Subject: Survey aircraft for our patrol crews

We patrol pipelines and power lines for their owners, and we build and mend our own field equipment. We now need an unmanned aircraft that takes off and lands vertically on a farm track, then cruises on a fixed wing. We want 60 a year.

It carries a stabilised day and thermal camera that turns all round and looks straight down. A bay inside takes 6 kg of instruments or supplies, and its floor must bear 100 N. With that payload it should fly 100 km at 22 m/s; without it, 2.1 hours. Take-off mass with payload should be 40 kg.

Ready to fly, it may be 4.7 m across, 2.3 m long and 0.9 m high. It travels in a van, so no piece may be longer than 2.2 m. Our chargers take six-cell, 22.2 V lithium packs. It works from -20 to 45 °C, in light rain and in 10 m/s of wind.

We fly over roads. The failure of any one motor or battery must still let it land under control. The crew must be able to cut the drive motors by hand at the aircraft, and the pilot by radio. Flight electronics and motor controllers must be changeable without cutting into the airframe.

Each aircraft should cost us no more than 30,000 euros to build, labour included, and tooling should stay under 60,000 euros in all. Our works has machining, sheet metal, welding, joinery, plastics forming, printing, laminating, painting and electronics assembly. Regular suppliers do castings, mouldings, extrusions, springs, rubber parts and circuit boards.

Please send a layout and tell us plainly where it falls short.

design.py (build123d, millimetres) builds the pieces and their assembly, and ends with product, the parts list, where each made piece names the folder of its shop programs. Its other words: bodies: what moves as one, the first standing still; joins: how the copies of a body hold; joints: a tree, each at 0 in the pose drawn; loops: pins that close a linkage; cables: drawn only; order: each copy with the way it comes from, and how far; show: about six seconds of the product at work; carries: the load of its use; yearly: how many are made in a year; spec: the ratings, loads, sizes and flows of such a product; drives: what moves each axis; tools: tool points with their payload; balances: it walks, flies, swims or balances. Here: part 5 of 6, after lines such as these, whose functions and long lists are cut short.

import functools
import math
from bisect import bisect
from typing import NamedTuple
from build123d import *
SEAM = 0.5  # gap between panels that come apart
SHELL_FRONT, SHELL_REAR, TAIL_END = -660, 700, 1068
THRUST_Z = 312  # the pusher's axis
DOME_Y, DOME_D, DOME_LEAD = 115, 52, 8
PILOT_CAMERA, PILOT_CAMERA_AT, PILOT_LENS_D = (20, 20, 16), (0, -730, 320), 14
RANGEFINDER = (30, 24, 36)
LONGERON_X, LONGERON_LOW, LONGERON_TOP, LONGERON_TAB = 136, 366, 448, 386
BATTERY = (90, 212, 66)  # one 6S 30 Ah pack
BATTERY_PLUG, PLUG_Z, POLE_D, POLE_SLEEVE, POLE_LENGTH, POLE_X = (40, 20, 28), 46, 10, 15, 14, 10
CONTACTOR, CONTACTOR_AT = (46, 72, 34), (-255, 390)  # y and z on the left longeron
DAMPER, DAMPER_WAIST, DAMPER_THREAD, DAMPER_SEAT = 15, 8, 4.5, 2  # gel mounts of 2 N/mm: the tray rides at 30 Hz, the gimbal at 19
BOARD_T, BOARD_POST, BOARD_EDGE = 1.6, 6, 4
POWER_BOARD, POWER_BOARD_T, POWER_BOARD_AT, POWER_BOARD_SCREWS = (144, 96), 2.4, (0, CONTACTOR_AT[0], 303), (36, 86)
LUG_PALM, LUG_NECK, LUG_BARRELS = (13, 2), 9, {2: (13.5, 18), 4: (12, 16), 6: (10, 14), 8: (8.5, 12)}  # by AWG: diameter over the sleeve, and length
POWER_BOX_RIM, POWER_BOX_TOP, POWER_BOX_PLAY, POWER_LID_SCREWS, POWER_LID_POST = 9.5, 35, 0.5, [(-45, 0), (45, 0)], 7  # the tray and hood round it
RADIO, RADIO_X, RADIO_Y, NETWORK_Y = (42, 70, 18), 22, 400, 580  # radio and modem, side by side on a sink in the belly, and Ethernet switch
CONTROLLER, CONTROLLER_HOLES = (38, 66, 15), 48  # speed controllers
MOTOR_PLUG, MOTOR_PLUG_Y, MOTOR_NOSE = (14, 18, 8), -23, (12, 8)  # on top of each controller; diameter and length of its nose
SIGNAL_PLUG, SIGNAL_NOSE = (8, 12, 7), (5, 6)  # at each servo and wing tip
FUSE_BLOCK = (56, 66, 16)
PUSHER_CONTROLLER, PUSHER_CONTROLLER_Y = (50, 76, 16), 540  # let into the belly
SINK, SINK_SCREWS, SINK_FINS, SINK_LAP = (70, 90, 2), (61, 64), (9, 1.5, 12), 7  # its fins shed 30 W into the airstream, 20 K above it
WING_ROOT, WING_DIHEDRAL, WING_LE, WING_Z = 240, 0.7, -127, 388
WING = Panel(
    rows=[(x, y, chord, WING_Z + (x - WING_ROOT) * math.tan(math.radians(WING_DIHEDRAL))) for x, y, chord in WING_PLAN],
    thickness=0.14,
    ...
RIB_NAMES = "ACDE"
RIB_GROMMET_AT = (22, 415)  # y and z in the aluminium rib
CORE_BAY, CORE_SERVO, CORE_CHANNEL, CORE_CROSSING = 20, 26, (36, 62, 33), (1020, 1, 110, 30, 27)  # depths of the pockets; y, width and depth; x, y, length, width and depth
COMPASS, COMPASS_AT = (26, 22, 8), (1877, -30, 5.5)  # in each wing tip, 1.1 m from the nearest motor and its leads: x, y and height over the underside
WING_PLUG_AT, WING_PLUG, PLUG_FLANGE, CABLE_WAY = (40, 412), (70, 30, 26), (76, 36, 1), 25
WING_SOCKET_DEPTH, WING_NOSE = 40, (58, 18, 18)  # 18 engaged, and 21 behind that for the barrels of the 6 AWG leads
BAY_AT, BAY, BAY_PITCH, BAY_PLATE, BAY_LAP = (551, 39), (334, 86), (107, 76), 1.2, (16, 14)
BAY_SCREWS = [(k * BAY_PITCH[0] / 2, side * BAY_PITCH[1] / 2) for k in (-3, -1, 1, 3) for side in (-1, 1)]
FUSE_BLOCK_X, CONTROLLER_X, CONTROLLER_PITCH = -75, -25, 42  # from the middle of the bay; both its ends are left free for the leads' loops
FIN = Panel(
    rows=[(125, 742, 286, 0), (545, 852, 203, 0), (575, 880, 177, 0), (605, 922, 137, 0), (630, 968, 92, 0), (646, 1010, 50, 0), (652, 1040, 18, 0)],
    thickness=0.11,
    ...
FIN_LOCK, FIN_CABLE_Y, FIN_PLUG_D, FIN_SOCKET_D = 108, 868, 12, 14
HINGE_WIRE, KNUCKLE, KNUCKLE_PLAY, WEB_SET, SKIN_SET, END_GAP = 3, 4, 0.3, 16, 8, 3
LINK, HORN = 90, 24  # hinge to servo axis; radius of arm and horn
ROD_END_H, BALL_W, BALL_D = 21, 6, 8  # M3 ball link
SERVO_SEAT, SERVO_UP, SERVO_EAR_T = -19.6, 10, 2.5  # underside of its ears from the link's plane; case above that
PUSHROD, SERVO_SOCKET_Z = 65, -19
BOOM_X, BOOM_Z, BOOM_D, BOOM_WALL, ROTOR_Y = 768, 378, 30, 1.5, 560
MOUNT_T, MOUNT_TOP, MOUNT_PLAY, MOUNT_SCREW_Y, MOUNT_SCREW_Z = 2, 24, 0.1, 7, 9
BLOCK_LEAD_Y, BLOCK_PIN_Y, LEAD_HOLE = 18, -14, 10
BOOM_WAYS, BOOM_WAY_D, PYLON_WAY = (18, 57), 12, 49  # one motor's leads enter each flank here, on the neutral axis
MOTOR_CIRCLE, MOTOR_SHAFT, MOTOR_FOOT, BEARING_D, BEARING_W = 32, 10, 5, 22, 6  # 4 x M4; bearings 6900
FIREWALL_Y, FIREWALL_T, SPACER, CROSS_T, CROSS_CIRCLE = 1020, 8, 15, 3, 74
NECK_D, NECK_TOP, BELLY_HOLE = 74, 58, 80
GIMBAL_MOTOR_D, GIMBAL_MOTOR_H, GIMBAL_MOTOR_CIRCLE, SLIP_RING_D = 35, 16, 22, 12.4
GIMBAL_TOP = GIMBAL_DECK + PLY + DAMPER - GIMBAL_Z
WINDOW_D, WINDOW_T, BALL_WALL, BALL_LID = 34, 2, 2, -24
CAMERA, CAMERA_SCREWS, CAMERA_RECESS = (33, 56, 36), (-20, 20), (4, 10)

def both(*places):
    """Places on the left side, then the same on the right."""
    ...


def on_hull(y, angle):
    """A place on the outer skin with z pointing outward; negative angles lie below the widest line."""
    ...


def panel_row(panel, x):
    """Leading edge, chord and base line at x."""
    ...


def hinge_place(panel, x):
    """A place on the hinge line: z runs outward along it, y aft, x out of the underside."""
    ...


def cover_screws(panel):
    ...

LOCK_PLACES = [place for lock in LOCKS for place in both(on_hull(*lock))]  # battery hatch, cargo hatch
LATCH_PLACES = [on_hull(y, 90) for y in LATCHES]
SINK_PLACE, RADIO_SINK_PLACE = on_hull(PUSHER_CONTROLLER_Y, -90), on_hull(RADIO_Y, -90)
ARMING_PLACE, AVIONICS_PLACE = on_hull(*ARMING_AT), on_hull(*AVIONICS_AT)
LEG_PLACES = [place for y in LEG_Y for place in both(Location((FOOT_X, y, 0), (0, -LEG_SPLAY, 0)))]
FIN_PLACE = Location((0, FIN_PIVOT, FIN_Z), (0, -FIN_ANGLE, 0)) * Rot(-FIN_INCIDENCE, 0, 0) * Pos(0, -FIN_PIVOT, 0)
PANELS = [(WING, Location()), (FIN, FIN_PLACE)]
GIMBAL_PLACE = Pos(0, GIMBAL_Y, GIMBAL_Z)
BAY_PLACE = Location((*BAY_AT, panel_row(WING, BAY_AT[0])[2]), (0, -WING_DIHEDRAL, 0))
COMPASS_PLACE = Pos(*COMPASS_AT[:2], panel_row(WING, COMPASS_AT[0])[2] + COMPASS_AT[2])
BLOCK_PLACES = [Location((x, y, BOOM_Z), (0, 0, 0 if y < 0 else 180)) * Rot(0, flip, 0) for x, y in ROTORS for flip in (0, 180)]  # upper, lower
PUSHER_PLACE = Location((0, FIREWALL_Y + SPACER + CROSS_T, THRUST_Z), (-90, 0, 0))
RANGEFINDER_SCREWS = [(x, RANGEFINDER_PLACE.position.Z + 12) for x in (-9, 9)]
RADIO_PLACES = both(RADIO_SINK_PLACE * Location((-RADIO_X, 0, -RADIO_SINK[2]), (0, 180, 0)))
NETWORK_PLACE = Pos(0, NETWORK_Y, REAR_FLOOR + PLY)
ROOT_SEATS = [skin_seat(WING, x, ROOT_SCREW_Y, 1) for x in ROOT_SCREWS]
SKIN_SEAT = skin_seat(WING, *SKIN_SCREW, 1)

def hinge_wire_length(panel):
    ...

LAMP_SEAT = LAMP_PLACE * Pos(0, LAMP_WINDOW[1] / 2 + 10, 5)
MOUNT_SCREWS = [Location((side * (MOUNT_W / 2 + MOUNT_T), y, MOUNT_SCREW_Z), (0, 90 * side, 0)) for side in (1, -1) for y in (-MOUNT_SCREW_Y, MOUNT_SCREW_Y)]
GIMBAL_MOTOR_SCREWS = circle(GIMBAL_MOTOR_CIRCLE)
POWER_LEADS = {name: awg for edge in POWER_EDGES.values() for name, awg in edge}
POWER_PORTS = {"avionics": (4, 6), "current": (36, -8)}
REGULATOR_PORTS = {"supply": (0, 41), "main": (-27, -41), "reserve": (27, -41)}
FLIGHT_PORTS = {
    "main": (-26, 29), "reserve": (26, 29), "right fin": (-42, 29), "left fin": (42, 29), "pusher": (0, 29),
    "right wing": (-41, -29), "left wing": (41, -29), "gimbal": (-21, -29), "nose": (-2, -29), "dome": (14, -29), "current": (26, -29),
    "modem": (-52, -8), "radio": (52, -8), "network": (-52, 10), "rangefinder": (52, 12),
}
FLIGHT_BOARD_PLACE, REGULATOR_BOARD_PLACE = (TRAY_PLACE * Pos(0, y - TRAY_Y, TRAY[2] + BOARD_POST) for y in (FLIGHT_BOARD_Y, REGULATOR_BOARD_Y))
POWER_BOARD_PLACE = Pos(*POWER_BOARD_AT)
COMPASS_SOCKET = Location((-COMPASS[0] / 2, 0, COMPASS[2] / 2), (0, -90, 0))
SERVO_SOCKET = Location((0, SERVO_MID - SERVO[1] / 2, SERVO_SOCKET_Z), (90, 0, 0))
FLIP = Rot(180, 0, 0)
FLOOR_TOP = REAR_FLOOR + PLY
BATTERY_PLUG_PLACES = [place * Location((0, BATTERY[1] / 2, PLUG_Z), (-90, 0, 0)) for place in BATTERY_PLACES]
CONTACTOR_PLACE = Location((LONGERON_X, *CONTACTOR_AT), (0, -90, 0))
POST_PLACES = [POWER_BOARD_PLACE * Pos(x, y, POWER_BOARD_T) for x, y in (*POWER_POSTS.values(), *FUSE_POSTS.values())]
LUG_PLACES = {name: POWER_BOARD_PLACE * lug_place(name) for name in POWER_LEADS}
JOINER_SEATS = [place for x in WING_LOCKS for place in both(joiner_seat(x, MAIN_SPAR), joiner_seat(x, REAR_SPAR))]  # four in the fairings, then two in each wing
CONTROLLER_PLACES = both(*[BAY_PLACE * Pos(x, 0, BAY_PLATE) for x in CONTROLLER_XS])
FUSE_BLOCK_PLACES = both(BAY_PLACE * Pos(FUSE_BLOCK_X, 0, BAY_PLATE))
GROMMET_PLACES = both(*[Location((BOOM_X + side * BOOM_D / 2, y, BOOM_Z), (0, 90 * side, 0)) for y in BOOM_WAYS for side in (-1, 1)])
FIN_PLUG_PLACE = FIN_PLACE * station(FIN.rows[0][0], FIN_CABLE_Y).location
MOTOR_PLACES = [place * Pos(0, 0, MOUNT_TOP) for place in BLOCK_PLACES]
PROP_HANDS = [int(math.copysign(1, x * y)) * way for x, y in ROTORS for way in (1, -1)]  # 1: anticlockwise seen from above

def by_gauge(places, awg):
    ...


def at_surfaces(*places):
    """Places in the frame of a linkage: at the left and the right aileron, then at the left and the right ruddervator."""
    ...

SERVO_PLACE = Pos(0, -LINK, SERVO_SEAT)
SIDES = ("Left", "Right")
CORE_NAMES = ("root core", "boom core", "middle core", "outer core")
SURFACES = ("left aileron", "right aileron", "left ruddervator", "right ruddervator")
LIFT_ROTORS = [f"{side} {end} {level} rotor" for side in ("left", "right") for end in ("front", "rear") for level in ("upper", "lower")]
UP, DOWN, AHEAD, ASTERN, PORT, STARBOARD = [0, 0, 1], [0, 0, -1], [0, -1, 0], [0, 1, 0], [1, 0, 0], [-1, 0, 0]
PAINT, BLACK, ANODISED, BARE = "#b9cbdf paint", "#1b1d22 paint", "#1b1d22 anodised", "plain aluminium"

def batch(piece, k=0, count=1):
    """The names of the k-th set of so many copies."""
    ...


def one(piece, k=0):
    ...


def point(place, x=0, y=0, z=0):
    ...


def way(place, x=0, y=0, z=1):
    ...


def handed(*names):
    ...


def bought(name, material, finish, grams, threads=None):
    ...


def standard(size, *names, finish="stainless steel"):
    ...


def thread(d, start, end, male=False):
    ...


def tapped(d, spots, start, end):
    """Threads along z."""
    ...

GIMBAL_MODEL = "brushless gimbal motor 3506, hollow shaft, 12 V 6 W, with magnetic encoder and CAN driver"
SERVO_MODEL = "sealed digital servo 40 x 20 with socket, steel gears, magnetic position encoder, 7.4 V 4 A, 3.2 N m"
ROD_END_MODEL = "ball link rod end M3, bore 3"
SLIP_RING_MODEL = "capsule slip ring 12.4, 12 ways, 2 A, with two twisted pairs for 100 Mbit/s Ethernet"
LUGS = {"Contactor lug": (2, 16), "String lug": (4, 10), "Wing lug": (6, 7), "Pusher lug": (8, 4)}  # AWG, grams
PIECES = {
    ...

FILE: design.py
    "Rangefinder": bought("laser rangefinder 100 m, 5 V 0.7 W, CAN", "ABS", "black plastic", 32, [thread(3, (x, -RANGEFINDER[1] / 2, 12), (x, 6 - RANGEFINDER[1] / 2, 12)) for x, _ in RANGEFINDER_SCREWS]),
    "Navigation light": bought("LED navigation light module, 7.4 V 1 W", "PC", "white plastic", 4),
    "Damper": bought("waisted silicone gel vibration mount 15 x 15 M4, two tapped holes, 2 N/mm", "silicone and brass", "grey rubber", 4, tapped(4, [(0, 0)], 0, DAMPER_THREAD) + tapped(4, [(0, 0)], DAMPER, DAMPER - DAMPER_THREAD)),
    "Gimbal motor stator": bought(GIMBAL_MODEL, "aluminium", BLACK, 42, tapped(3, GIMBAL_MOTOR_SCREWS, 0, 6)),
    "Gimbal motor rotor": bought(GIMBAL_MODEL, "aluminium", BLACK, 26, tapped(3, GIMBAL_MOTOR_SCREWS, GIMBAL_MOTOR_H, GIMBAL_MOTOR_H - 5.6)),
    "Slip ring body": bought(SLIP_RING_MODEL, "PBT", "black plastic", 5),
    "Slip ring rotor": bought(SLIP_RING_MODEL, "PBT", "black plastic", 2),
    "Camera": bought("daylight zoom and infrared camera block with H.265 encoder, card recorder and Ethernet, 12 V 6 W", "aluminium", BLACK, 140, [thread(3, (BALL_LID, y, 0), (BALL_LID + 6, y, 0)) for y in CAMERA_SCREWS]),
    "Gimbal controller": bought("gimbal controller with gyros and accelerometers, 12 V 0.5 W, CAN", "ABS", "black plastic", 6),
    "Camera window": bought("multispectral zinc sulphide window 34 x 2", "glass", "#11151c plastic", 7),
    "Servo case": bought(SERVO_MODEL, "PA6, glass-filled", "black plastic", 62),
    "Servo arm": bought(SERVO_MODEL, "aluminium", BARE, 3, tapped(3, [(0, HORN)], -SERVO_SEAT - BALL_W / 2, -SERVO_SEAT - BALL_W / 2 - KNUCKLE)),
    "Rod end body": bought(ROD_END_MODEL, "zinc steel", "zinc steel", 4.5, tapped(3, [(0, 0)], -ROD_END_H, 10 - ROD_END_H)),
    "Rod end ball": bought(ROD_END_MODEL, "bearing steel", "chrome", 1.5),
    "Lock pin": bought("shoulder screw 6 x 40, M5, ISO 7379, stainless", "stainless steel", "stainless steel", 12, [thread(5, (0, 0, 0), (0, 0, -9.5), True)]),
    "Lip tape": bought("double-sided acrylic foam bonding tape 8 x 2", "foam", "grey rubber", 35),
    **{name: bought("ASA strip 24 x 1, cut from the roll", "ASA", "white plastic", 35) | {"flexible": True} for name in handed("joining strip")},
    "Hatch seal": bought("self-adhesive sealing tape 5 x 3, soft closed-cell EPDM foam", "foam", "black rubber", 7),
    "Lead bush": bought("slit rubber cable bush for hole 10, bore 8", "rubber EPDM", "black rubber", 0.6),
    **{f"{name} grommet": bought("rubber grommet for hole 12, bore 10", "rubber EPDM", "black rubber", 0.5) for name in ("Boom", "Rib")},
    "Boom plug": bought("domed push-in tube plug with ribs, for tube 30 x 1.5", "PA6", "black plastic", 4.5),
    "Pusher spacer": bought("aluminium round spacer M4 x 15, plain, outside 8", "aluminium", BARE, 1.45),
    "Joiner spacer": bought("aluminium round spacer M4 x 3, plain, outside 8", "aluminium", BARE, 0.3),
    "Latch washer": bought("EPDM sealing washer M4, 8 x 0.8", "rubber EPDM", "black rubber", 0.04),
    **{f"{name} washer": bought("large washer ISO7093 M5, 15 x 1, stainless", "stainless steel", "stainless steel", 1.2) for name in ("Leg", "Ear")},
    **standard("BEARING 688", "Tilt bearing inner ring", "Tilt bearing outer ring"),
    **standard("TAPPING 2.9x9.5", "Nose screw", "Board screw", "Pan housing screw", "Axle screw", "Lid screw", "Cooling plate screw", "Servo cover screw", "Servo screw"),
    **standard("TAPPING 2.9x9.5", "Power lid screw", "Heat sink screw", "Radio sink screw", "Root screw", "Skin screw"),
    **standard("TAPPING 2.9x16", "Bracket screw"),
    **standard("ISO7380 M3x6", "Controller screw, thread lock", "Fuse block screw, thread lock", "Radio screw, thread lock"),
    **standard("ISO7380 M3x8", "Case screw, nylon patch", "Rangefinder screw, nylon patch", "Stator screw, thread lock", "Rotor screw, thread lock", "Camera screw, nylon patch"),
    **standard("ISO7380 M3x8", "Contactor screw, nylon patch", "Fin screw, nylon patch", "Tip screw, nylon patch", "Pylon screw, thread lock"),
    **standard("ISO7380 M3x10", "Arm screw, thread lock"),
    **standard("ISO7380 M3x16", "Horn screw"),
    **standard("ISO7380 M3x25", "Motor block screw, thread lock"),
    **standard("ISO7380 M4x6", "Upper damper screw, nylon patch", "Lift motor screw, thread lock"),
    **standard("ISO7380 M4x8", "Lower damper screw, nylon patch", "Joiner screw, nylon patch", "Motor mount screw, thread lock", "Pusher motor screw, thread lock"),
    **standard("ISO7380 M4x10", "Latch screw", "Cleat screw, nylon patch"),
    **standard("ISO7380 M6x10", "Terminal screw, nylon patch"),
    **standard("ISO4762 M3x16", "Boom cap screw, thread lock", "Propeller screw, thread lock"),
    **standard("ISO4762 M4x25", "Firewall screw, thread lock"),
    **standard("ISO4762 M4x35", "Pusher propeller screw, thread lock"),
    **standard("ISO4762 M5x16", "Ear screw, thread lock"),
    **standard("ISO4762 M5x50", "Leg screw, thread lock"),
    **standard("ISO4032 M3", "Pushrod lock nut"),
    **standard("ISO10511 M3", "Horn nut"),
    **standard("ISO7040 M6", "Antenna nut"),
    **standard("ISO2338 4x8", "Motor block pin"),
    **standard("ISO2338 4x26", "Leg pin"),
    **standard(f"ROD M3x{PUSHROD}", "Pushrod"),
    **standard("INSERT M4x8", "Firewall insert", "Cleat insert", finish="brass"),
    **standard("INSERT M5x8", "Keeper insert", finish="brass"),
}


def lift_propeller(k):
    return one("Lift propeller CCW" if PROP_HANDS[k] > 0 else "Lift propeller CW", PROP_HANDS[:k].count(PROP_HANDS[k]))


def surface_pieces(k):
    return [one(f"{SIDES[k % 2]} {name}") for name in (("inner aileron", "outer aileron") if k < 2 else ("ruddervator",))]


def hinge(name, on, place, limits=None, **words):
    return {"name": name, "type": "hinge", "on": on, "moves": name, "at": point(place), "axis": way(place), **words} | ({"range": limits} if limits else {})


BODIES = {
    "airframe": [],
    "pusher": ["Pusher motor rotor-1", "Pusher propeller-1", "Pusher washer-1", *batch("Pusher propeller screw, thread lock", 0, 4)],
    "camera pan": ["Gimbal yoke-1", "Gimbal motor rotor-1", "Gimbal motor stator-2", "Slip ring rotor-1", "Tilt axle-1", "Axle screw-1", "Tilt bearing inner ring-1", *batch("Rotor screw, thread lock", 0, 4), *batch("Stator screw, thread lock", 1, 4)],
    "camera tilt": ["Camera ball-1", "Ball lid-1", "Camera-1", "Gimbal controller-1", "Camera window-1", "Gimbal motor rotor-2", "Tilt bearing outer ring-1", *batch("Rotor screw, thread lock", 1, 4), *batch("Lid screw", 0, 3), *batch("Camera screw, nylon patch", 0, 2)],
}
JOINTS = [hinge("pusher", "airframe", PUSHER_PLACE * FLIP), hinge("camera pan", "airframe", GIMBAL_PLACE), hinge("camera tilt", "camera pan", GIMBAL_PLACE * Rot(0, -90, 0), [-90, 20])]
DRIVES = [
    {"joint": "pusher", "by": ["Pusher motor stator-1", "Pusher motor rotor-1"], "rated": 3, "peak": 5, "speed": 42000},
    *[{"joint": name, "by": [one("Gimbal motor stator", k), one("Gimbal motor rotor", k)], "rated": 0.06, "peak": 0.15, "speed": 120} for k, name in enumerate(("camera pan", "camera tilt"))],
]
LOOPS = []
for k, name in enumerate(LIFT_ROTORS):
    BODIES[name] = [one("Lift motor rotor", k), lift_propeller(k), one("Propeller plate", k), *batch("Propeller screw, thread lock", k, 4)]
    JOINTS.append(hinge(name, "airframe", Pos(MOTOR_PLACES[k].position)))
    DRIVES.append({"joint": name, "by": [one("Lift motor stator", k), one("Lift motor rotor", k)], "rated": 2, "peak": 3.5, "speed": 39000})
for k, name in enumerate(SURFACES):
    throw = 20 if k < 2 else 25
    axis, arm, eye, horn = (at_surfaces(Pos(x, y))[k] for x, y in ((0, 0), (0, -LINK), (HORN, -LINK), (HORN, 0)))
    BODIES[f"{name} servo"] = [one("Servo arm", k), one("Rod end ball", 2 * k), one("Arm screw, thread lock", k)]
    BODIES[f"{name} link"] = [*batch("Rod end body", k, 2), one("Pushrod", k), *batch("Pushrod lock nut", k, 2)]
    BODIES[name] = [*surface_pieces(k), one("Rod end ball", 2 * k + 1), one("Horn screw", k), one("Horn nut", k)]
    JOINTS += [hinge(f"{name} servo", "airframe", arm, [-throw, throw]), hinge(f"{name} link", f"{name} servo", eye), hinge(name, "airframe", axis)]
    LOOPS.append({"between": [f"{name} link", name], "at": point(horn), "axis": way(horn)})
    DRIVES.append({"joint": f"{name} servo", "by": [one("Servo case", k), one("Servo arm", k)], "rated": 1.1, "peak": 1.6, "speed": 460})  # at its 2 A limit


def joined(how, copy, *others):
    return [[copy, other, how] for other in others]


FRAMES = [f"{name} frame-1" for name in ("Battery", "Front", "Spar", "Rear", "Tail")]
JOINS = [
    *joined("glue", "Lower shell-1", "Upper shell-1", *FRAMES, "Nose frame-1", "Tail cone-1", "Lower antenna foot-1", "Heat sink frame-1", "Radio sink frame-1", "Brace frame-1", "Avionics socket-1"),
    *[join for side in SIDES for join in joined("glue", f"{side} joining strip-1", "Lower shell-1", "Upper shell-1")],
    *joined("glue", "Upper shell-1", *FRAMES, "Nose frame-1", "Tail cone-1", "Lip tape-1", "Upper antenna foot-1", *batch("Lock bezel", 0, 4)),
    *joined("glue", "Hatch lip-1", "Lip tape-1", "Hatch seal-1", "Front frame-1", *batch("Latch nut", 0, 2)),
    *joined("glue", "Battery hatch-1", "Battery hatch keeper-1"),
    *joined("glue", "Cargo hatch-1", "Cargo hatch keeper-1", "GNSS dome-1"),
    *joined("glue", "Battery frame-1", "Gimbal deck-1", "Battery floor-1", *batch("Battery pad", 0, 2)),
    *joined("glue", "Front frame-1", "Gimbal deck-1", "Battery floor-1", "Cargo floor-1", "Keel-1", *batch("Longeron", 0, 2)),
    *joined("glue", "Spar frame-1", "Cargo floor-1", "Keel-1", *batch("Longeron", 0, 2)),
    *joined("glue", "Rear frame-1", "Cargo floor-1", "Floor cleat-1", *batch("Knee", 0, 2)),
    *joined("glue", "Cargo floor-1", "Keel-1", *batch("Knee", 0, 2)),
    *joined("glue", "Leg bridge-1", "Front frame-1", *batch("Leg mount", 0, 2)),
    *joined("glue", "Leg bridge-2", "Rear frame-1", *batch("Leg mount", 1, 2)),
    *[join for k, brace in enumerate(batch("Leg brace", 0, 4)) for join in joined("glue", brace, one("Leg mount", k), "Battery frame-1" if k < 2 else "Brace frame-1")],
    *joined("glue", "Nose frame-1", "GNSS receiver-1", "Air data sensor-1"),
    *joined("glue", "Nose cap-1", "Nose cover-1", "Pitot tube-1", "Pilot camera-1"),
    *joined("glue", "Nose cover-1", "Arming socket-1"),
    *joined("solder", "Power distribution board-1", *batch("Terminal post", 0, len(POST_PLACES))),
    *[join for sleeve in ("Main sleeve-1", "Rear sleeve-1") for join in joined("glue", sleeve, *batch("Longeron", 0, 2), "Left root fairing-1", "Right root fairing-1")],
    # The knurled inserts are melted in with a hot iron
    *joined("press", "Battery hatch keeper-1", *batch("Keeper insert", 0, 2)),
    *joined("press", "Cargo hatch keeper-1", *batch("Keeper insert", 1, 2)),
    *joined("press", "Tail cone-1", *batch("Firewall insert", 0, 4)),
    *joined("press", "Floor cleat-1", *batch("Cleat insert", 0, 2)),
    # The plugs hold by their sprung contacts and are pulled by hand
    *[[one("Battery plug", k), one("Battery", k), "press"] for k in range(4)],
    *[[f"{name} plug-1", f"{name} socket-1", "press"] for name in ("Arming", "Avionics")],
    *[[one(plug, k), one(unit, k), "snap"] for plug, unit, count in (("Motor plug", "Lift speed controller", 8), ("Servo plug", "Servo case", 4), ("Tip plug", "Compass", 2)) for k in range(count)],
    # Two buckled straps draw the upper packs onto the lower ones, and these onto the floor
    *[join for strap in batch("Battery strap", 0, 2) for join in joined("tie", strap, "Battery floor-1", *batch("Battery", 1, 2))],
    *[[pack, "Battery floor-1", "rests"] for pack in batch("Battery", 0, 2)],
    *joined("glue", "Pan housing-1", "Slip ring body-1"),
    *joined("glue", "Gimbal yoke-1", "Slip ring rotor-1"),
    *joined("glue", "Ball lid-1", "Tilt bearing outer ring-1"),
    *joined("glue", "Camera ball-1", "Camera window-1"),
    *joined("glue", "Camera-1", "Gimbal controller-1"),
]
for k in range(4):
    JOINS += joined("glue", one("Foot", k), one("Foot pad", k), one("Leg", k)) + joined("press", one("Leg pin", k), one("Leg socket", k))
    JOINS += joined("press", one("Motor block pin", k), one("Motor block", 2 * k)) + joined("press", one("Boom plug", k), one("Boom", k // 2))
    JOINS += joined("press", one("Boom", k // 2), *batch("Boom grommet", k, 2))
for k, side in enumerate(SIDES):
    wing_ribs, fin_ribs = [one(f"Wing rib {n}", k) for n in RIB_NAMES], [one(f"Fin rib {n}", k) for n in "ABC"]
    cores, liner = [f"{side} {name}-1" for name in CORE_NAMES], f"{side} root liner-1"
    JOINS += joined("glue", f"{side} root fairing-1", "Upper shell-1", one("Wing socket", k))
    JOINS += joined("glue", one("Main spar", k), *wing_ribs[:3], *cores[:2], one("Front saddle", k), one("Root link", k))
    JOINS += joined("glue", one("Rear spar", k), *wing_ribs[:3], *cores[:2], one("Rear saddle", k), one("Root link", k))
    JOINS += joined("glue", one("Outer spar", k), *wing_ribs[1:], *cores[1:], one("Front saddle", k))
    JOINS += joined("glue", one("Skin block", k), wing_ribs[3], f"{side} upper wing skin-1")
    JOINS += joined("glue", liner, wing_ribs[0]) + joined("press", one("Rib grommet", k), wing_ribs[2])
    JOINS += joined("glue", one("Fin socket", k), "Tail cone-1") + joined("glue", one("Fin plug", k), fin_ribs[0])
    JOINS += joined("glue", one("Fin spar", k), *fin_ribs) + joined("glue", one("Fin peg", k), *fin_ribs[:2])
    for n, (name, ribs) in enumerate((("wing", [*wing_ribs, *cores, liner]), ("fin", [*fin_ribs, one("Fin nose", k)]))):
        web, upper, lower = one(f"{name.title()} web", k), f"{side} upper {name} skin-1", f"{side} lower {name} skin-1"
        JOINS += joined("glue", upper, lower, web, *ribs)
        JOINS += joined("glue", lower, web, f"{side} {name} servo frame-1", *ribs)
        JOINS += joined("glue", web, *batch("Hinge bracket", 2 * n + k, 3))
    JOINS += joined("glue", f"{side} lower wing skin-1", one("Bay frame", k)) + joined("glue", wing_ribs[0], one("Wing plug", k))
    JOINS += joined("glue", f"{side} fin tip-1", f"{side} upper fin skin-1", f"{side} lower fin skin-1")
    JOINS += joined("glue", f"{side} wing tip-1", f"{side} lens-1", one("Navigation light", k), one("Compass", k))
    JOINS += joined("glue", f"{side} inner aileron-1", f"{side} outer aileron-1") + joined("glue", one("Boom", k), one("Pylon tail", k))
    JOINS += [join for n in range(4) for join in joined("clamp", one("Boom", k), one("Motor block", 4 * k + n))]
    JOINS += joined("clamp", one("Boom", k), one("Front saddle", k), one("Rear saddle", k), *batch("Boom cap", k, 2))


def put(copies, side=None, travel=60, **words):
    step = {"put": [copies] if isinstance(copies, str) else copies}
    return step | ({"from": side, "travel": travel} if side else {}) | words


def scaled(side, length):
    return [v * length for v in side]


def each(piece, places, first=0, travel=30):
    """One step a copy, each along its own z."""
    return [put(one(piece, first + k), way(place), travel) for k, place in enumerate(places)]


def group(name, *steps):
    return {"group": name, "steps": list(steps)}


def gimbal_steps():
    ball = [
        group("camera", put("Camera-1"), put("Gimbal controller-1", UP)),
        group("lid", put("Ball lid-1"), put(["Tilt bearing inner ring-1", "Tilt bearing outer ring-1"], STARBOARD), put("@camera", PORT), put(batch("Camera screw, nylon patch", 0, 2), STARBOARD)),
        group(
            "ball",
            put("Camera ball-1"),
            put([one("Gimbal motor stator", 1), one("Gimbal motor rotor", 1)], PORT),
            put(batch("Rotor screw, thread lock", 1, 4), STARBOARD),
            put("Camera window-1", AHEAD),
            put("@lid", STARBOARD),
            put(batch("Lid screw", 0, 3), STARBOARD),
        ),
    ]
    return ball + [
        group(
            "gimbal",
            put("Gimbal yoke-1"),
            put(["Gimbal motor stator-1", "Gimbal motor rotor-1"], UP),
            put(batch("Rotor screw, thread lock", 0, 4), DOWN, 120),
            put("Pan housing-1", UP),
            put(batch("Stator screw, thread lock", 0, 4), UP),
            put(["Slip ring body-1", "Slip ring rotor-1"], UP, 80),
            put("@ball", DOWN, 120),
            put(batch("Stator screw, thread lock", 1, 4), PORT),
            put("Tilt axle-1", STARBOARD),
            put("Axle screw-1", DOWN),
        )
    ]


def fuselage_steps():
    return [
        group("power board", put("Power distribution board-1"), put(batch("Terminal post", 0, len(POST_PLACES)), UP)),
        group(
            "front frame",
            put("Front frame-1"),
            put("Leg bridge-1", AHEAD),
            put("Power board bracket-1", ASTERN),
            put(batch("Bracket screw", 0, 2), AHEAD),
            put("@power board", UP, 250),
            put(batch("Board screw", 2, 4), UP, 250),
            put(batch("Leg mount", 0, 2), AHEAD),
            put(batch("Ear washer", 0, 4), ASTERN, 140),
            put(batch("Ear screw, thread lock", 0, 4), ASTERN, 140),
            put(batch("Leg brace", 0, 2), AHEAD),
        ),
        group(
            "rear frame",
            put("Rear frame-1"),
            put("Leg bridge-2", ASTERN),
            put(["Rangefinder-1", *batch("Leg mount", 1, 2)], ASTERN),
            put(["Floor cleat-1", *batch("Rangefinder screw, nylon patch", 0, 2)], AHEAD),
            put(batch("Cleat insert", 0, 2), UP),
            put(batch("Ear washer", 1, 4), AHEAD),
            put(batch("Ear screw, thread lock", 1, 4), AHEAD),
            put(batch("Leg brace", 1, 2), ASTERN),
            put("Brace frame-1", ASTERN),
        ),
        group("left longeron", put("Longeron-1"), put("Contactor-1", STARBOARD), put(batch("Contactor screw, nylon patch", 0, 2), PORT)),
        group("radios", put("Radio heat sink-1"), put(["Data radio-1", "LTE modem-1"], way(RADIO_PLACES[0])), put(batch("Radio screw, thread lock", 0, 4), way(RADIO_SINK_PLACE))),
        group(
            "gimbal deck",
            put("Gimbal deck-1"),
            put(batch("Damper", 0, 4), UP),
            put(batch("Lower damper screw, nylon patch", 0, 4), DOWN),
            put("Gimbal plate-1", UP),
            put(batch("Upper damper screw, nylon patch", 0, 4), UP),
        ),
        group(
            "rear floor",
            put("Rear floor-1"),
            put([*batch("Damper", 1, 4), "Ethernet switch-1"], UP),
            put([*batch("Lower damper screw, nylon patch", 1, 4), *batch("Case screw, nylon patch", 0, 2)], DOWN),
            put("Avionics tray-1", UP),
            put([*batch("Upper damper screw, nylon patch", 1, 4), "Flight computer board-1", "Regulator board-1"], UP),
            put(batch("Board screw", 0, 8), UP),
        ),
        group(
            "frames",
            put("Cargo floor-1"),
            put("Spar frame-1", DOWN, 250),
            put(["Keel-1", "Longeron-2"], AHEAD, 900),
            put("@left longeron", AHEAD, 900),
            put(batch("Knee", 0, 2), UP, 300),
            put("@front frame", AHEAD, 140),
            put("@rear frame", ASTERN),
            put("@gimbal deck", AHEAD),
            put("Battery floor-1", AHEAD, 250),
            put("Battery frame-1", AHEAD),
            put(batch("Battery pad", 0, 2), path=[scaled(ASTERN, 20), scaled(UP, 260)]),
        ),
        group(
            "nose",
            put("Nose cap-1"),
            put("Pilot camera-1", ASTERN, 120),
            put("Pitot tube-1", AHEAD, 120),
            put("Nose frame-1", ASTERN),
            put(batch("Nose screw", 0, 4), ASTERN, 80),
            put(["GNSS receiver-1", "Air data sensor-1"], ASTERN),
            put("Nose cover-1", UP),
        ),
        group(
            "tail",
            put("Tail cone-1"),
            put(batch("Firewall insert", 0, 4), ASTERN, 70),
            *each("Fin socket", both(FIN_PLUG_PLACE)),
        ),
        group(
            "upper shell",
            put("Upper shell-1"),
            put("Lip tape-1", DOWN, 220),
            put("Hatch lip-1", DOWN, 220),
            put("Hatch seal-1", UP, 120),
            put("Upper antenna foot-1", DOWN, 180),
            *[put(one("Latch nut", k), way(place * FLIP), 220) for k, place in enumerate(LATCH_PLACES)],
            *each("Lock bezel", LOCK_PLACES, travel=80),
            put("Upper antenna-1", UP, 80),
            put("Antenna nut-1", DOWN, 180),
        ),
        put("Lower shell-1"),
        put("Left joining strip-1", path=[scaled(STARBOARD, 20), scaled(UP, 60)]),
        put("Right joining strip-1", path=[scaled(PORT, 20), scaled(UP, 60)]),
        put(["Heat sink frame-1", "Radio sink frame-1"], UP, 200),
        put("Pusher speed controller-1", way(SINK_PLACE)),
        put(batch("Heat sink screw", 0, 4), way(SINK_PLACE)),
        put("Lower antenna foot-1", UP, 150),
        put("Lower antenna-1", DOWN, 120),
        put("Antenna nut-2", UP, 150),
        put("@frames", UP, 240),
        put("Tail frame-1", UP, 160),
        put("@nose", UP, 120),
        put("@tail", UP, 140),
        put("Arming socket-1", way(ARMING_PLACE)),
        put("Avionics socket-1", way(AVIONICS_PLACE)),
        *[step for k in range(4) for step in leg_steps(k)],
        put("@radios", way(RADIO_SINK_PLACE)),
        put(batch("Radio sink screw", 0, 4), way(RADIO_SINK_PLACE)),
        put([*batch("Main fuse", 0, 2), *batch("Wing fuse", 0, 2), "Pusher fuse-1"], UP, 250),
        put([lug for name, (awg, _) in LUGS.items() for lug in batch(name, 0, len(by_gauge(LUG_PLACES, awg)))], UP, 250),  # with the main harness
        put(batch("Terminal screw, nylon patch", 0, len(POST_PLACES)), UP, 250),
        put("Power board lid-1", UP, 250),
        put(batch("Power lid screw", 0, 2), UP, 250),
        put("@rear floor", path=[scaled(AHEAD, 6), scaled(UP, 4), scaled(AHEAD, 365), scaled(UP, 300)]),
        put(batch("Cleat screw, nylon patch", 0, 2), UP, 250),
        put("@upper shell", UP, 200),
        put(["Main sleeve-1", "Rear sleeve-1"], PORT, 500),
        *[step for k, out in enumerate((PORT, STARBOARD)) for step in (put(f"{SIDES[k]} root fairing-1", out, 140), put(one("Wing socket", k), out))],
    ]


def leg_steps(k):
    down, bolts = way(LEG_PLACES[k], z=-1), ASTERN if k < 2 else AHEAD
    return [
        group(f"leg {k + 1}", put(one("Leg socket", k)), put(one("Leg", k), down), put(one("Leg pin", k), ASTERN), put(one("Foot", k), down), put(one("Foot pad", k), DOWN)),
        put(f"@leg {k + 1}", down, 220),
        put(batch("Leg washer", k, 2), path=[scaled(bolts, 110), scaled(UP, 320)]),
        put(batch("Leg screw, thread lock", k, 2), path=[scaled(bolts, 155), scaled(UP, 320)]),
    ]


def linkage_steps(k):
    """The servo with its link, on its cover."""
    place, name, panel = at_surfaces(Location())[k], SURFACES[k], ("wing", "fin")[k // 2]
    outward, aft, inward = way(place), way(place, y=1, z=0), way(place, x=1 if k % 2 else -1, z=0)
    return [
        group(
            f"{name} servo",
            put([one("Servo case", k), one("Servo arm", k)]),
            put([one("Rod end body", 2 * k), one("Rod end ball", 2 * k)], outward),
            put(one("Arm screw, thread lock", k), outward),
        ),
        group(
            f"{name} drive",
            put(f"{SIDES[k % 2]} {panel} servo cover-1"),
            put(f"@{name} servo", inward),
            put(batch("Servo screw", k, 4), outward, 80),
            put(one("Servo plug", k), way(place, y=-1, z=0)),  # drawn out of the opening on its loop
            put(one("Pushrod", k), aft),
            put(batch("Pushrod lock nut", k, 2), aft, 70),
            put([one("Rod end body", 2 * k + 1), one("Rod end ball", 2 * k + 1)], aft),
        ),
    ]


def closing_steps(k):
    """Web, skins, control surface, tip and servo of a wing or a fin."""
    (panel, root), side, name, kind = PANELS[k // 2], SIDES[k % 2], SURFACES[k], ("wing", "fin")[k // 2]
    root = both(root)[k % 2]
    place, up, down, out = at_surfaces(Location())[k], way(root), way(root, z=-1), way(root, (panel.rows[1][0] - panel.rows[0][0]) * (-1 if k % 2 else 1), panel.rows[1][1] - panel.rows[0][1], 0)
    reach = hinge_wire_length(panel) + 20
    if panel is WING:
        tip_steps = [put(one("Aileron hinge wire", k), way(place), reach), put(f"@{side} wing tip", way(root, 1 - 2 * k, 0, 0)), put(one("Tip screw, nylon patch", k), DOWN)]
    else:
        tip_steps = [put(f"{side} fin tip-1", out), put(one("Ruddervator hinge wire", k % 2), way(place, z=-1), reach)]
    return [
        put(one(f"{kind.title()} web", k % 2), ASTERN, 160),
        put(batch("Hinge bracket", k, 3), ASTERN, 160),
        put(f"@{side} lower {kind} skin", down, 80),
        put(f"{side} upper {kind} skin-1", up, 80),
        put(f"@{name}" if k < 2 else surface_pieces(k), path=[scaled(way(place, y=1, z=0), 13.5), scaled(ASTERN, 150)]),
        *tip_steps,
        put(f"@{name} drive", down, 80),
        *each("Servo cover screw", both(*[PANELS[k // 2][1] * seat for seat in cover_screws(panel)])[4 * (k % 2) :][:4], 4 * k),
        put(one("Horn screw", k), way(place), 20),
        put(one("Horn nut", k), way(place, z=-1), 10),
    ]


def wing_steps(k):
    side, (out, inboard) = SIDES[k], (PORT, STARBOARD)[:: 1 - 2 * k]
    rib = {n: one(f"Wing rib {n}", k) for n in RIB_NAMES}
    bay = both(BAY_PLACE)[k]
    return [
        *linkage_steps(k),
        group(f"{side} lower wing skin", put(f"{side} lower wing skin-1"), put([one("Bay frame", k), f"{side} wing servo frame-1"], UP)),
        group(SURFACES[k], put(f"{side} inner aileron-1"), put(f"{side} outer aileron-1", way(at_surfaces(Location())[k]))),
        group(
            f"{side} wing tip",
            put(f"{side} wing tip-1"),
            put(one("Compass", k), inboard),
            put(one("Navigation light", k), way(both(LAMP_SEAT)[k], y=-1, z=0), 120),
            put(f"{side} lens-1", way(both(LAMP_SEAT)[k], y=-1, z=0), 120),
            put(one("Tip plug", k), inboard),  # drawn out of the wing's end on its loop
        ),
        group(
            f"{side} controllers",
            put(one("Cooling plate", k)),
            put([one("Wing fuse block", k), *batch("Lift speed controller", k, 4)], way(bay)),
            put([*batch("Fuse block screw, thread lock", k, 2), *batch("Controller screw, thread lock", k, 8)], way(bay, z=-1)),
            put(batch("Motor plug", k, 4), way(bay)),  # drawn out of the open bay, once the boom is on
        ),
        group(
            f"{side} wing",
            put(rib["C"]),
            put([one("Main spar", k), one("Rear spar", k)], out, 700),
            put(one("Root link", k), inboard),
            put(rib["A"], inboard),
            put(one("Wing plug", k), inboard),
            put([one("Front saddle", k), one("Rear saddle", k)], out, 200),
            put(rib["D"], out),
            put(one("Rib grommet", k), out),
            put(one("Outer spar", k), out, 200),
            put(rib["E"], out, 780),
            put(one("Skin block", k), UP),
            put([f"{side} {name}-1" for name in CORE_NAMES], UP),
            put(f"{side} root liner-1", AHEAD, 100),
            *closing_steps(k),
            *each("Root screw", both(*ROOT_SEATS)[3 * k :][:3], 3 * k),
            put(one("Skin screw", k), way(both(SKIN_SEAT)[k])),
        ),
        put(f"@{side} wing", out, 400),
        *each("Joiner screw, nylon patch", JOINER_SEATS[4 + 2 * k :][:2], 4 + 2 * k),
        *boom_steps(k),
        put(f"@{side} controllers", way(bay, z=-1)),
        put(batch("Cooling plate screw", k, len(BAY_SCREWS)), way(bay, z=-1)),
    ]


def fin_steps(k):
    side, root = SIDES[k], both(FIN_PLACE)[k]
    out, inboard = (way(root, x=x * (1 - 2 * k), z=0) for x in (1, -1))
    return [
        *linkage_steps(2 + k),
        group(f"{side} lower fin skin", put(f"{side} lower fin skin-1"), put(f"{side} fin servo frame-1", way(root))),
        group(
            f"{side} fin",
            put(one("Fin rib B", k)),
            put([one("Fin spar", k), one("Fin peg", k)], inboard, 220),
            put(one("Fin rib A", k), inboard, 120),
            put(one("Fin plug", k), inboard, 120),
            put(one("Fin rib C", k), out),
            put(one("Fin nose", k), AHEAD),
            *closing_steps(2 + k),
        ),
        put(f"@{side} fin", out, 140),
        put(one("Fin screw, nylon patch", k), way(root)),
    ]

def boom_steps(k):
    side, motors, steps = SIDES[k], [], []
    for n in range(4 * k, 4 * k + 4):
        out = way(BLOCK_PLACES[n])
        motors.append(
            group(
                f"lift motor {n + 1}",
                put([one("Lift motor base", n), one("Lift motor stator", n), *batch("Lift motor bearing", n, 2), one("Lift motor rotor", n)]),
                put(one("Motor mount", n), way(BLOCK_PLACES[n], z=-1)),
                put(batch("Lift motor screw, thread lock", n, 4), way(BLOCK_PLACES[n], z=-1)),
            )
        )
        steps += [put(f"@lift motor {n + 1}", out), *each("Motor mount screw, thread lock", [BLOCK_PLACES[n] * seat for seat in MOUNT_SCREWS], 4 * n)]
    blocks = batch("Motor block", k, 4)
    return motors + [
        group(
            f"{side} boom",
            put(one("Boom", k)),
            put(one("Pylon tail", k), ASTERN, 400),
            put(blocks[::2], UP),
            put(batch("Motor block pin", k, 2), UP),
            put(blocks[1::2], DOWN),
            *[put(batch("Motor block screw, thread lock", n, 2), way(BLOCK_PLACES[n])) for n in range(4 * k, 4 * k + 4)],
            *each("Boom grommet", GROMMET_PLACES[4 * k :][:4], 4 * k),
            *[put(one("Lead bush", n), way(BLOCK_PLACES[n])) for n in range(4 * k, 4 * k + 4)],
            *steps,
            put(one("Boom plug", 2 * k), AHEAD),  # after the leads are threaded
            put(one("Boom plug", 2 * k + 1), ASTERN),
        ),
        put(f"@{side} boom", DOWN, 450),
        put(batch("Boom cap", k, 2), DOWN),
        put(batch("Boom cap screw, thread lock", k, 8), DOWN),
        put(one("Pylon", k), DOWN),
        put(batch("Pylon screw, thread lock", k, 2), DOWN),
    ]


def propeller_steps(k):
    out = way(BLOCK_PLACES[k])
    return [put(lift_propeller(k), out), put(one("Propeller plate", k), out), put(batch("Propeller screw, thread lock", k, 4), out)]


ORDER = [
    *fuselage_steps(),
    *gimbal_steps(),
    put("@gimbal", DOWN, 250),
    put(batch("Pan housing screw", 0, 4), UP, 320),
    group(
        "pusher motor",
        put(["Pusher motor base-1", "Pusher motor stator-1", *batch("Pusher motor bearing", 0, 2), "Pusher motor rotor-1"]),
        put("Pusher cross-1", AHEAD),
        put(batch("Pusher motor screw, thread lock", 0, 4), AHEAD),
    ),
    put(batch("Pusher spacer", 0, 4), ASTERN),
    put("@pusher motor", ASTERN),
    put(batch("Firewall screw, thread lock", 0, 4), ASTERN, 160),
    *[step for k in range(2) for step in fin_steps(k)],
    put(["Main joiner-1", "Rear joiner-1"], PORT, 1100),
    *each("Joiner spacer", JOINER_SEATS[:4]),
    *each("Joiner screw, nylon patch", JOINER_SEATS[:4]),
    *[step for k in range(2) for step in wing_steps(k)],
    *[put(pack, UP, 260) for pack in batch("Battery", 0, 4)],
    put(batch("Battery strap", 0, 2), in_place="threaded"),
    *[put(batch("Battery plug", level, 2), path=[scaled(AHEAD, 24), scaled(UP, 260)]) for level in (0, 1)],
    *[
        step
        for k, name in enumerate(("Battery hatch", "Cargo hatch"))
        for step in (
            group(name, put(f"{name} keeper-1"), *each("Keeper insert", LOCK_PLACES[2 * k : 2 * k + 2], 2 * k), put(f"{name}-1", UP), *[put("GNSS dome-1", way(on_hull(DOME_Y, 90)))] * k),
            put(f"@{name}", UP, 180),
        )
    ],
    *each("Lock pin", LOCK_PLACES, travel=70),
    *each("Latch washer", LATCH_PLACES),
    *each("Latch screw", LATCH_PLACES),
    *[step for k in range(8) for step in propeller_steps(k)],
    put("Pusher propeller-1", ASTERN),
    put("Pusher washer-1", ASTERN),
    put(batch("Pusher propeller screw, thread lock", 0, 4), ASTERN),
    put("Avionics plug-1", way(AVIONICS_PLACE)),
    put("Arming plug-1", way(ARMING_PLACE)),
]
RED, GREY, DARK = "red rubber", "grey rubber", "black rubber"
AWG = {2: 9.9, 4: 7.9, 6: 6.4, 8: 5.1, 10: 3.5, 12: 2.9}  # outside diameters of cross-linked ETFE aircraft wire for 200 C, M22759/41
HALL_LEAD, ETHERNET = 1.3, 4


def cable(d, finish, *points, body="airframe"):
    """A lead through the given points; a point may name its own body as a fourth entry."""
    spots = [Vector(*p[:3]) for p in points]
    legs = [(b - a).normalized() for a, b in zip(spots, spots[1:])]
    ways = [legs[0], *((a + b).normalized() for a, b in zip(legs, legs[1:])), legs[-1]]
    return {"d": d, "finish": finish, "through": [[p[3] if len(p) > 3 else body, [round(v, 1) for v in spot], [round(v, 3) for v in w]] for p, spot, w in zip(points, spots, ways)]}


def pair(d, *points, pins=None):
    """Two leads side by side, out and back. pins: from the middle of a socket to its ground pin."""
    # The signal cores of a harness are drawn inside these two sleeves
    middle = cable(d, RED, *points)["through"]

    def beside(side):
        route = [(*(Vector(spot) + Vector(way).cross(Vector(3, 1, 2)).normalized() * side * d / 2), body) for body, spot, way in middle]
        return [tuple(Vector(points[0]) - Vector(pins) * side), *route[1:]] if pins else route

    return [cable(d, RED, *beside(1)), cable(d, DARK, *beside(-1))]


def phases(d, *points):
    """A motor's three phase leads, laid up round each other, and its Hall sensor's lead in the groove between two of them."""
    middle = cable(d, DARK, *points)["through"]

    def beside(angle, radius):
        route, across = [], Vector(3, 1, 2)
        for _, spot, way in middle:
            across = (across - Vector(way) * across.dot(Vector(way))).normalized()
            route.append(tuple(Vector(spot) + across.rotate(Axis((0, 0, 0), way), angle) * radius))
        return route

    return [*(cable(d, DARK, *beside(angle, d / math.sqrt(3))) for angle in (0, 120, 240)), cable(HALL_LEAD, GREY, *beside(60, 0.85 * d))]


def port(place, spot, top=BOARD_T, rise=14, lean=(0, 0)):
    """The first two points of a lead that rises from a board."""
    return [point(place, *spot, top), point(place, spot[0] + lean[0], spot[1] + lean[1], top + rise)]


def bent(radius, *corners):
    """Points along straight runs that are joined by round bends."""
    spots, route, step = [Vector(c) for c in corners], [Vector(corners[0])], radius / 2

    def run_to(end):
        start, length = route[-1], (end - route[-1]).length
        route.extend(start + (end - start) * at / length for at in ([step, length - step] if length > 3 * step else []) + [length] * (length > 1))

    for a, b, c in zip(spots, spots[1:], spots[2:]):
        come, go = (b - a).normalized(), (c - b).normalized()
        turn, inward = math.radians(come.get_angle(go)), (go - come * come.dot(go)).normalized()
        start, count = b - come * radius * math.tan(turn / 2), math.ceil(turn / 0.55)
        run_to(start)
        route.extend(start + (come * math.sin(t) + inward * (1 - math.cos(t))) * radius for t in (turn * (k + 1) / count for k in range(count)))
    run_to(spots[-1])
    return [tuple(spot) for spot in route]


def coil(place, radius, turns, pitch):
    """A service loop: turns round the x of a place, from and back to its top."""
    return [tuple(point(place, pitch * k / 6, radius * math.sin(math.tau * k / 6), radius * math.cos(math.tau * k / 6))) for k in range(6 * turns + 1)]


def lug_end(name, reach=0):
    """Where a lead leaves its lug, or a point so far along its way."""
    d, length = LUG_BARRELS[POWER_LEADS[name]]
    return tuple(point(LUG_PLACES[name], LUG_NECK + length + reach, 0, d / 2))


def power_port(name):
    """The first corners of a plugged lead: up from the power board, and aft through the slot in its lid."""
    (x, y), top = POWER_PORTS[name], POWER_BOX_TOP - 4
    return [tuple(point(POWER_BOARD_PLACE, x, *spot)) for spot in ((y, POWER_BOARD_T), (y, top), (POWER_BOARD[1] / 2 + 18, top))]


def flight_port(name):
    return port(FLIGHT_BOARD_PLACE, FLIGHT_PORTS[name])


def on_side(sign, *points):
    return [(sign * x, y, z) for x, y, z in points]


def in_wing(x, y, height):
    """A point so high above the wing's flat underside."""
    return x, y, panel_row(WING, x)[2] + height


def meander(height, middle, end):
    """The loop on which a cooling plate drops: an S that lies flat in the core's channel."""
    return bent(19.8, *(in_wing(end - back, middle + y, height) for back, y in ((116, 0), (101, 0), (89, 20), (57, 20), (57, -20), (25, -20), (13, 0), (0, 0))))


def lift_cables(k):
    """From the left fuse block to a controller, and from its plug to its motor: front upper, front lower, rear upper, rear lower."""
    turn = 3 - k  # the outermost controller drives the first motor
    x, top, lanes = CONTROLLER_PLACES[turn].position.X, BAY_PLATE + CONTROLLER[2], [22 + 9 * n for n in range(4)]
    start, entry, lane = FUSE_BLOCK_PLACES[0].position.X + 6, x - 14, lanes[k]
    feed = bent(12.5, *[in_wing(at, lanes[turn] + 6, height) for at, height in ((start, BAY_PLATE + FUSE_BLOCK[2]), (start, top + 14), (entry, top + 14), (entry, top))])
    route = [in_wing(x + MOTOR_PLUG[0] / 2 + dx, BAY_AT[1] + MOTOR_PLUG_Y, top + MOTOR_PLUG[2] / 2) for dx in (0, 8 if k else 4)]
    route += [in_wing(x + (n + 1) * CONTROLLER_PITCH - 5, lanes[n + 1], top + 9) for n in range(k)]
    route += [in_wing(at, lane - 3 * (k == 0 and at < 680), height) for at, height in ((672, 23), (681, 19), (686, 10), (696, 5.5), (706, 10), (711, 20), (720, 26.5), (730, 27))]  # its loop
    end, level, flank, hole = (-1, -1, 1, 1)[k], 1 - 2 * (k % 2), (-1, 1, 1, -1)[k], BOOM_WAYS[k // 2]
    seat = end * (ROTOR_Y - BLOCK_LEAD_Y)
    route += [(741, (lane + hole) / 2, 416)] if flank < 0 else [(768, lane, 420), (782, (lane + hole) / 2, 415)]
    route += [(BOOM_X + flank * dx, hole + end * dy, BOOM_Z + dz) for dx, dy, dz in ((20, -4, 26), (21.5, -4, 18), (20, -1, 4), (9, 2, -2), (3.5, 9.5, -2), (4, 26, -1), (4, 60, -1))]
    route += [(BOOM_X + flank * dx, seat - end * dy, BOOM_Z + level * dz) for dx, dy, dz in ((4, 70, -2), (4, 18, -4), (3, 5, 1), (0, 0, 12), (0, 0, 21), (0, 0, MOUNT_TOP + MOTOR_FOOT + 2.5))]
    return feed, route


def wing_cables(side, sign):
    (y, z), inner, outer, leads = WING_PLUG_AT, WING_ROOT - SEAM - WING_SOCKET_DEPTH, WING_ROOT + WING_PLUG[2], []
    block, top = FUSE_BLOCK_PLACES[0].position.X - FUSE_BLOCK[0] / 2, BAY_PLATE + CONTROLLER[2]
    for pole, finish, dy, height in (("+", RED, 4, 13.8), ("-", DARK, -4, 7.2)):
        name, x = f"{side} {pole}", 120 - dy
        route = [(x, -160, 322), (x - 2, -80, 376), (x - 4, -6, 384), (x - 14, y + dy, z - 4), (176, y + dy, z - 4), (inner, y + 1.5 * dy, z - 3)]
        leads.append(cable(AWG[6], finish, *bent(21, lug_end(name), lug_end(name, x - abs(lug_end(name)[0])), *on_side(sign, *route))))
        leads.append(cable(AWG[6], finish, *on_side(sign, (outer, y + 2 * dy, z - 2), (285, y + 2 * dy, z - 2), *meander(height, CORE_CHANNEL[0] + dy, block))))
    route = [(62, 300, 366), (100, 220, 382), (108, 125, 384), (110, 75, 392), (120, y + 8, z + 3), (140, y, z + 5), (182, y, z + 5), (inner, y, z + 5)]
    leads.append(cable(5, GREY, *flight_port(f"{side} wing"), *on_side(sign, *route)))
    for k, place in enumerate(CONTROLLER_PLACES[:4]):
        feed, route = lift_cables(k)
        leads += [cable(AWG[10], finish, *on_side(sign, *[(a, b + way * AWG[10] / 2, c) for a, b, c in feed])) for finish, way in ((RED, 1), (DARK, -1))]
        leads += phases(AWG[12], *on_side(sign, *route))
        x = place.position.X - 8
        start = [(outer, y - 16, z), (285, y - 16, z), *meander(22, CORE_CHANNEL[0], block), in_wing(468, 50, 22), in_wing(488, 63, 23)] if k == 0 else [in_wing(x - 26, 63, top), in_wing(x - 24, 63, top + 5)]
        leads.append(cable(2, GREY, *on_side(sign, *start, in_wing(x - 13, 63, top + 8), in_wing(x - 2, 63, top + 5), in_wing(x, 63, top))))  # CAN, from one controller to the next
    servo = hinge_place(WING, WING.horn) * SERVO_PLACE * SERVO_SOCKET * Pos(0, -SIGNAL_PLUG[1] / 2, SIGNAL_PLUG[2] / 2)
    span = [(outer, y + 14, z), (285, y + 14, z), in_wing(340, 58, 28), in_wing(480, 60, 27), in_wing(700, 60, 27), (740, 54, 423), (768, 40, 427), (795, 22, 418), (830, 21, 415)]
    span += [(WING.ribs[2][0], RIB_GROMMET_AT[0] - 1.5, RIB_GROMMET_AT[1]), (960, 18, 415), (1080, -17, 417), (1145, -21, 418)]
    leads += pair(1.8, *on_side(sign, *span, in_wing(1180, -30, 23), *coil(Pos(in_wing(1200, -22, 15)), 10, 3, 24), in_wing(1290, -14, 19), point(servo, y=-14), point(servo)))
    plug = COMPASS_PLACE * COMPASS_SOCKET
    tip = [in_wing(1190, -20, 30), in_wing(1300, -20, 29), in_wing(1385, -20, 26), in_wing(1480, -20, 20), in_wing(1700, -26, 18), in_wing(1740, -31, 20), *coil(Pos(in_wing(1756, -24, 13)), 9, 3, 22)]
    leads += pair(1.2, *on_side(sign, *[(x, y + 3, z) for x, y, z in span], *tip, in_wing(1833, -19, 17), *(point(plug, z=SIGNAL_PLUG[2] + reach) for reach in (8, 0))))
    leads += pair(1.2, *on_side(sign, *(point(COMPASS_PLACE, COMPASS[0] / 2 + reach, 0, COMPASS[2] / 2) for reach in (0, 12)), (1950, -26, 419), point(LAMP_SEAT, y=22, z=4), point(LAMP_SEAT, y=7, z=3.5)))
    servo = FIN_PLACE * hinge_place(FIN, FIN.horn) * SERVO_PLACE * SERVO_SOCKET * Pos(0, -SIGNAL_PLUG[1] / 2, SIGNAL_PLUG[2] / 2)
    route = [(50, 440, 364), (36, 642, 350), (24, 780, 335), point(FIN_PLACE, 72, FIN_CABLE_Y - 8), *(point(FIN_PLUG_PLACE, z=z) for z in (-28, -14 - SEAM))]
    leads += pair(1.8, *flight_port(f"{side} fin"), *on_side(sign, *route), pins=(3, 0))
    loop = [point(FIN_PLACE, 170, FIN_CABLE_Y - 5, 2), *coil(FIN_PLACE * Pos(182, FIN_CABLE_Y + 2), 8.5, 3, 10), point(FIN_PLACE, 220, FIN_CABLE_Y + 8, 4)]
    return leads + pair(1.8, *on_side(sign, *(point(FIN_PLUG_PLACE, z=z) for z in (10, 24)), *loop, point(servo, y=-10), point(servo)))


def gimbal_point(x, y, z, body="airframe"):
    return (*point(GIMBAL_PLACE, x, y, z), body)


def string_leads(level):
    """A string's link, and both its leads. These lie side by side, the lower string's on the right, so that their fields cancel."""
    _, y, z = point(BATTERY_PLUG_PLACES[2 * level], z=BATTERY_PLUG[2] - 9)
    inner, outer = ((BATTERY[0] + side * BATTERY_PLUG[0]) / 2 for side in (-1, 1))
    name, sign = f"{('lower', 'upper')[level]} string", 2 * level - 1
    leads = [cable(AWG[4], DARK, (inner, y, z + 5), (0, y - 9, z + 5), (-inner, y, z + 5))]
    for pole, finish, start, drop, x in (("+", RED, [(outer, y, z)], 0, 113), ("-", DARK, [(-inner, y, z - 5), (-6, y, z - 5), (inner - 4, y, z - 15), (outer + 4, y, z - 15)], 9, 122)):
        beside = [(102, y, z - 4 - drop), (104, y + 60, z - 6 - drop), (x, -370, 321)]
        lug = f"{name} {pole}"
        leads.append(cable(AWG[4], finish, *bent(25, *on_side(sign, *start, *beside), lug_end(lug, x - abs(lug_end(lug)[0])), lug_end(lug))))
    return leads


def terminal(place, size, y, x=0):
    """Where a lead leaves the top of a case, and a point off it."""
    return [point(place, x, y, size[2] + reach) for reach in (0, 12)]


def contactor_lead(name):
    """A quarter turn from its lug up to its terminal on the contactor's underside."""
    x, (_, y, z) = LONGERON_X - CONTACTOR[2] / 2 + 2, lug_end(name)
    return cable(AWG[2], RED, *bent(31, lug_end(name), (x, y, z), (x, y, CONTACTOR_AT[1] - CONTACTOR[0] / 2)))


def radio_end(sign, x, y):
    """The last corners of a lead that comes down on the radio (sign 1) or the modem. All are long enough for the sink to come out of the belly."""
    return on_side(sign, *(point(RADIO_PLACES[0], x, y, RADIO[2] + reach) for reach in (30, 0)))


def socket_back(place, y):
    return [point(place, y=y, z=z) for z in (-22, -34)]


SLIP_RING_TOP = NECK_TOP + GIMBAL_MOTOR_H + 4.5
SINK_TOP = -SINK[2] - PUSHER_CONTROLLER[2]
NETWORK_FRONT, CASE_Z = NETWORK_Y - RADIO[1] / 2, FLOOR_TOP + RADIO[2] / 2

# Rails
#   44.4 V main, from two strings of two 6S packs, each with touch-proof 250 A plugs, a 4 AWG pair and a 175 A fuse, so that one string alone bears a hover:
#     160 A in hover, which lasts three minutes at most, 240 A in transition, and 530 A for seconds with all nine motors at their peak.
#     It passes the Hall current sensor and, on 2 AWG, the 600 A contactor. Each feeder is fused where it leaves the power board:
#     a 6 AWG pair at 125 A (80 A in hover, 224 A peak) through each wing's 250 A connector to its fuse block, and an 8 AWG pair at 80 A to the pusher's controller (80 A peak).
#     From the fuse block a 10 AWG pair with a 60 A fuse runs to each lift controller (56 A peak). At its fuse's rating no lead passes 150 C of the 200 that it bears.
#     A short blows only the nearest fuse: 60 A before 125 A, and that before the strings' 350 A. Each lift controller feeds its motor through the motor plug
#     by three 12 AWG phases (30 A in hover, 62 A peak; a bundle of 6.3 in bores of 8 and more), the pusher's by three of 10 AWG.
#     Each controller reads its motor's Hall sensor, and parks by it: the lift propellers along the booms, the pusher level, before every landing.
#   The stop is the contactor, which cuts all nine controllers. Its enable loop runs through the arming plug, which is pulled by its ring,
#     and through the radio's relay, which the pilot closes from afar and opens with his kill switch; neither needs the flight computer.
#   44.4 V avionics, two feeds with a 5 A blade fuse each, taken ahead of the contactor and switched by the avionics plug. Each has diodes and a store
#     that carry it while a feeder's fuse clears, and feeds one half of the regulator board, which runs down to 16 V and makes
#     5.3 V, 2 A, which is 5 V behind the flight computer's diodes: either half keeps it alive; the nose's GNSS receiver and air data sensor, the dome and the rangefinder each get it
#       through a switch of their own that limits a short to 1 A, and all answer on the sensors' CAN bus;
#     7.4 V, 5 A: the aileron and ruddervator servos of one side (a pulse line and a 3 A fuse each, limit set to 2 A), and its tip's compass and light (0.5 A fuse): 4.2 A peak;
#     12 V, 3 A, with a fuse at each port: the main half feeds modem, Ethernet switch, pilot camera and pan motor, and through the slip ring
#       the tilt motor, the gimbal controller and the camera; the reserve half feeds the radio. Each gimbal motor holds its encoder.
#   Video: both cameras encode their own streams, 8 Mbit/s at most, and send them by Ethernet to the switch, and so to radio and modem.
#   Antennas, each on a coaxial lead: the upper rod for the radio, the lower rod for the modem's LTE, and the dome for its satellite link.
#   The flight computer commands all speed controllers over one CAN bus. The other, at 500 kbit/s, reaches the sensors, both compasses and the gimbal:
#     the controller in the ball holds the line of sight by its own gyros, and commands both gimbal motors. Nothing has a mechanical brake or a fan.
CABLES = [
    *string_leads(0),
    *string_leads(1),
    contactor_lead("to contactor"),
    contactor_lead("from contactor"),
    *pair(1.5, *(point(CONTACTOR_PLACE, -CONTACTOR[0] / 2 - reach, 0, 8) for reach in (0, 14)), (133, -268, 340), (134, -308, 338), (138, -400, 340), (126, -480, 343), (100, -529, 347), (64, -584, 360), (0, -592, 350), (-20, -634, 342), (-18, -664, 347), *socket_back(ARMING_PLACE, 5)[::-1]),
    *pair(1.5, *socket_back(ARMING_PLACE, -5), (-10, -668, 338), (-13, -634, 330), (2, -590, 338), (64, -584, 348), (94, -529, 337), (128, -480, 331), (142, -400, 326), (140, -308, 322), (140, -228, 330), (146, -150, 338), (140, 130, 334), (104, 270, 332), (100, 330, 318), (96, 350, 296), (70, 356, 284), (40, 356, 262), *radio_end(1, 10, -26)),
    *wing_cables("left", 1),
    *wing_cables("right", -1),
    *[
        cable(
            AWG[8],
            finish,
            *bent(17, lug_end(name), lug_end(name, reach), (-128 - dx, -160, 304 + dz), (-130, -100, 298 + dz))[:-1],
            *[(-132, 130, 284 + dz), (-96, 205, 268 + dz), (-30 + 2 * dz, 256, 255), (2 * dz - 18, 296, 252), (2 * dz - 18, 340, 252), (dz - 3, 420, 232)],
            *(point(SINK_PLACE, 3 - dz, y, SINK_TOP + 4) for y in (-70, -PUSHER_CONTROLLER[1] / 2)),
        )
        for name, finish, reach, dx, dz in (("pusher +", RED, 22, -6, 6), ("pusher -", DARK, 51, 4, 0))
    ],
    cable(2.5, GREY, *flight_port("pusher"), (6, 440, 362), (4, 642, 340), (2, 672, 305), (0, 660, 274), (0, 640, 268), *(point(SINK_PLACE, 0, y, SINK_TOP - rise) for y, rise in ((40, 18), (26, 9), (24, 0)))),
    *phases(AWG[10], *(point(SINK_PLACE, -17, y, SINK_TOP + 3) for y in (PUSHER_CONTROLLER[1] / 2, 52)), (18, 642, 264), (10, 720, 290), (0, 960, THRUST_Z + 14), (0, FIREWALL_Y, THRUST_Z + 20), point(PUSHER_PLACE, y=-25.5, z=-8), point(PUSHER_PLACE, y=-25.5, z=1.5)),
    cable(4.5, RED, *bent(14, *power_port("avionics"), (124, -189, 338), *socket_back(AVIONICS_PLACE, -5)[::-1])),
    cable(4.5, RED, *socket_back(AVIONICS_PLACE, 5), (134, -176, 314), (136, -130, 320), (135, 130, 322), (82, 295, 340), (74, 440, 346), (40, 490, 360), (10, 498, 356), *port(REGULATOR_BOARD_PLACE, REGULATOR_PORTS["supply"])[::-1]),
    cable(2.5, GREY, *bent(9, *power_port("current")[:2], (36, -200, 334), (46, -186, 346), (136, -176, 346), (136, -60, 330)), (135, 130, 328), (60, 295, 348), *flight_port("current")[::-1]),
    *pair(1.5, *flight_port("network"), (-66, 400, 350), (-40, 500, 356), (-8, NETWORK_Y - 26, 336), point(NETWORK_PLACE, 0, -18, RADIO[2]), pins=(0, 1)),
    *[
        cable(ETHERNET, GREY, *bent(12.5, *on_side(sign, (15, NETWORK_FRONT, CASE_Z), (15, 530, CASE_Z), (85, 530, CASE_Z), (85, 530, 258), (36, 530, 258), (36, 480, 258), (30, 410, 280)), *radio_end(sign, 8, 24)))
        for sign in (1, -1)  # to the radio and to the modem
    ],
    cable(
        ETHERNET,
        GREY,
        *terminal(NETWORK_PLACE, RADIO, 0, -10),
        *[(-18, 566, 346), (-60, 500, 348), (-78, 400, 346), (-70, 295, 346), (-124, 130, 295), (-110, -180, 254), (-30, -270, 250), (-12, -312, 252), (-8, -420, 258), (-4, -452, 252)],
        gimbal_point(-2, -1, GIMBAL_TOP - 4),
        gimbal_point(-2, -3, SLIP_RING_TOP),
    ),
    cable(
        ETHERNET,
        GREY,
        *terminal(NETWORK_PLACE, RADIO, 0, 10),
        *[(18, 566, 346), (60, 500, 348), (80, 400, 354), (74, 295, 352), (134, 130, 308), (128, -180, 290), (122, -308, 307), (112, -526, 324), (70, -590, 326), (10, SHELL_FRONT + 2, 328), (5, -695, PILOT_CAMERA_AT[2] - 3)],
        (5, PILOT_CAMERA_AT[1] + PILOT_CAMERA[2], PILOT_CAMERA_AT[2] - 4),
    ),
    *[cable(3.5, RED, *port(REGULATOR_BOARD_PLACE, REGULATOR_PORTS[name]), point(FLIGHT_BOARD_PLACE, FLIGHT_PORTS[name][0], 41, 27), *flight_port(name)[::-1]) for name in ("main", "reserve")],
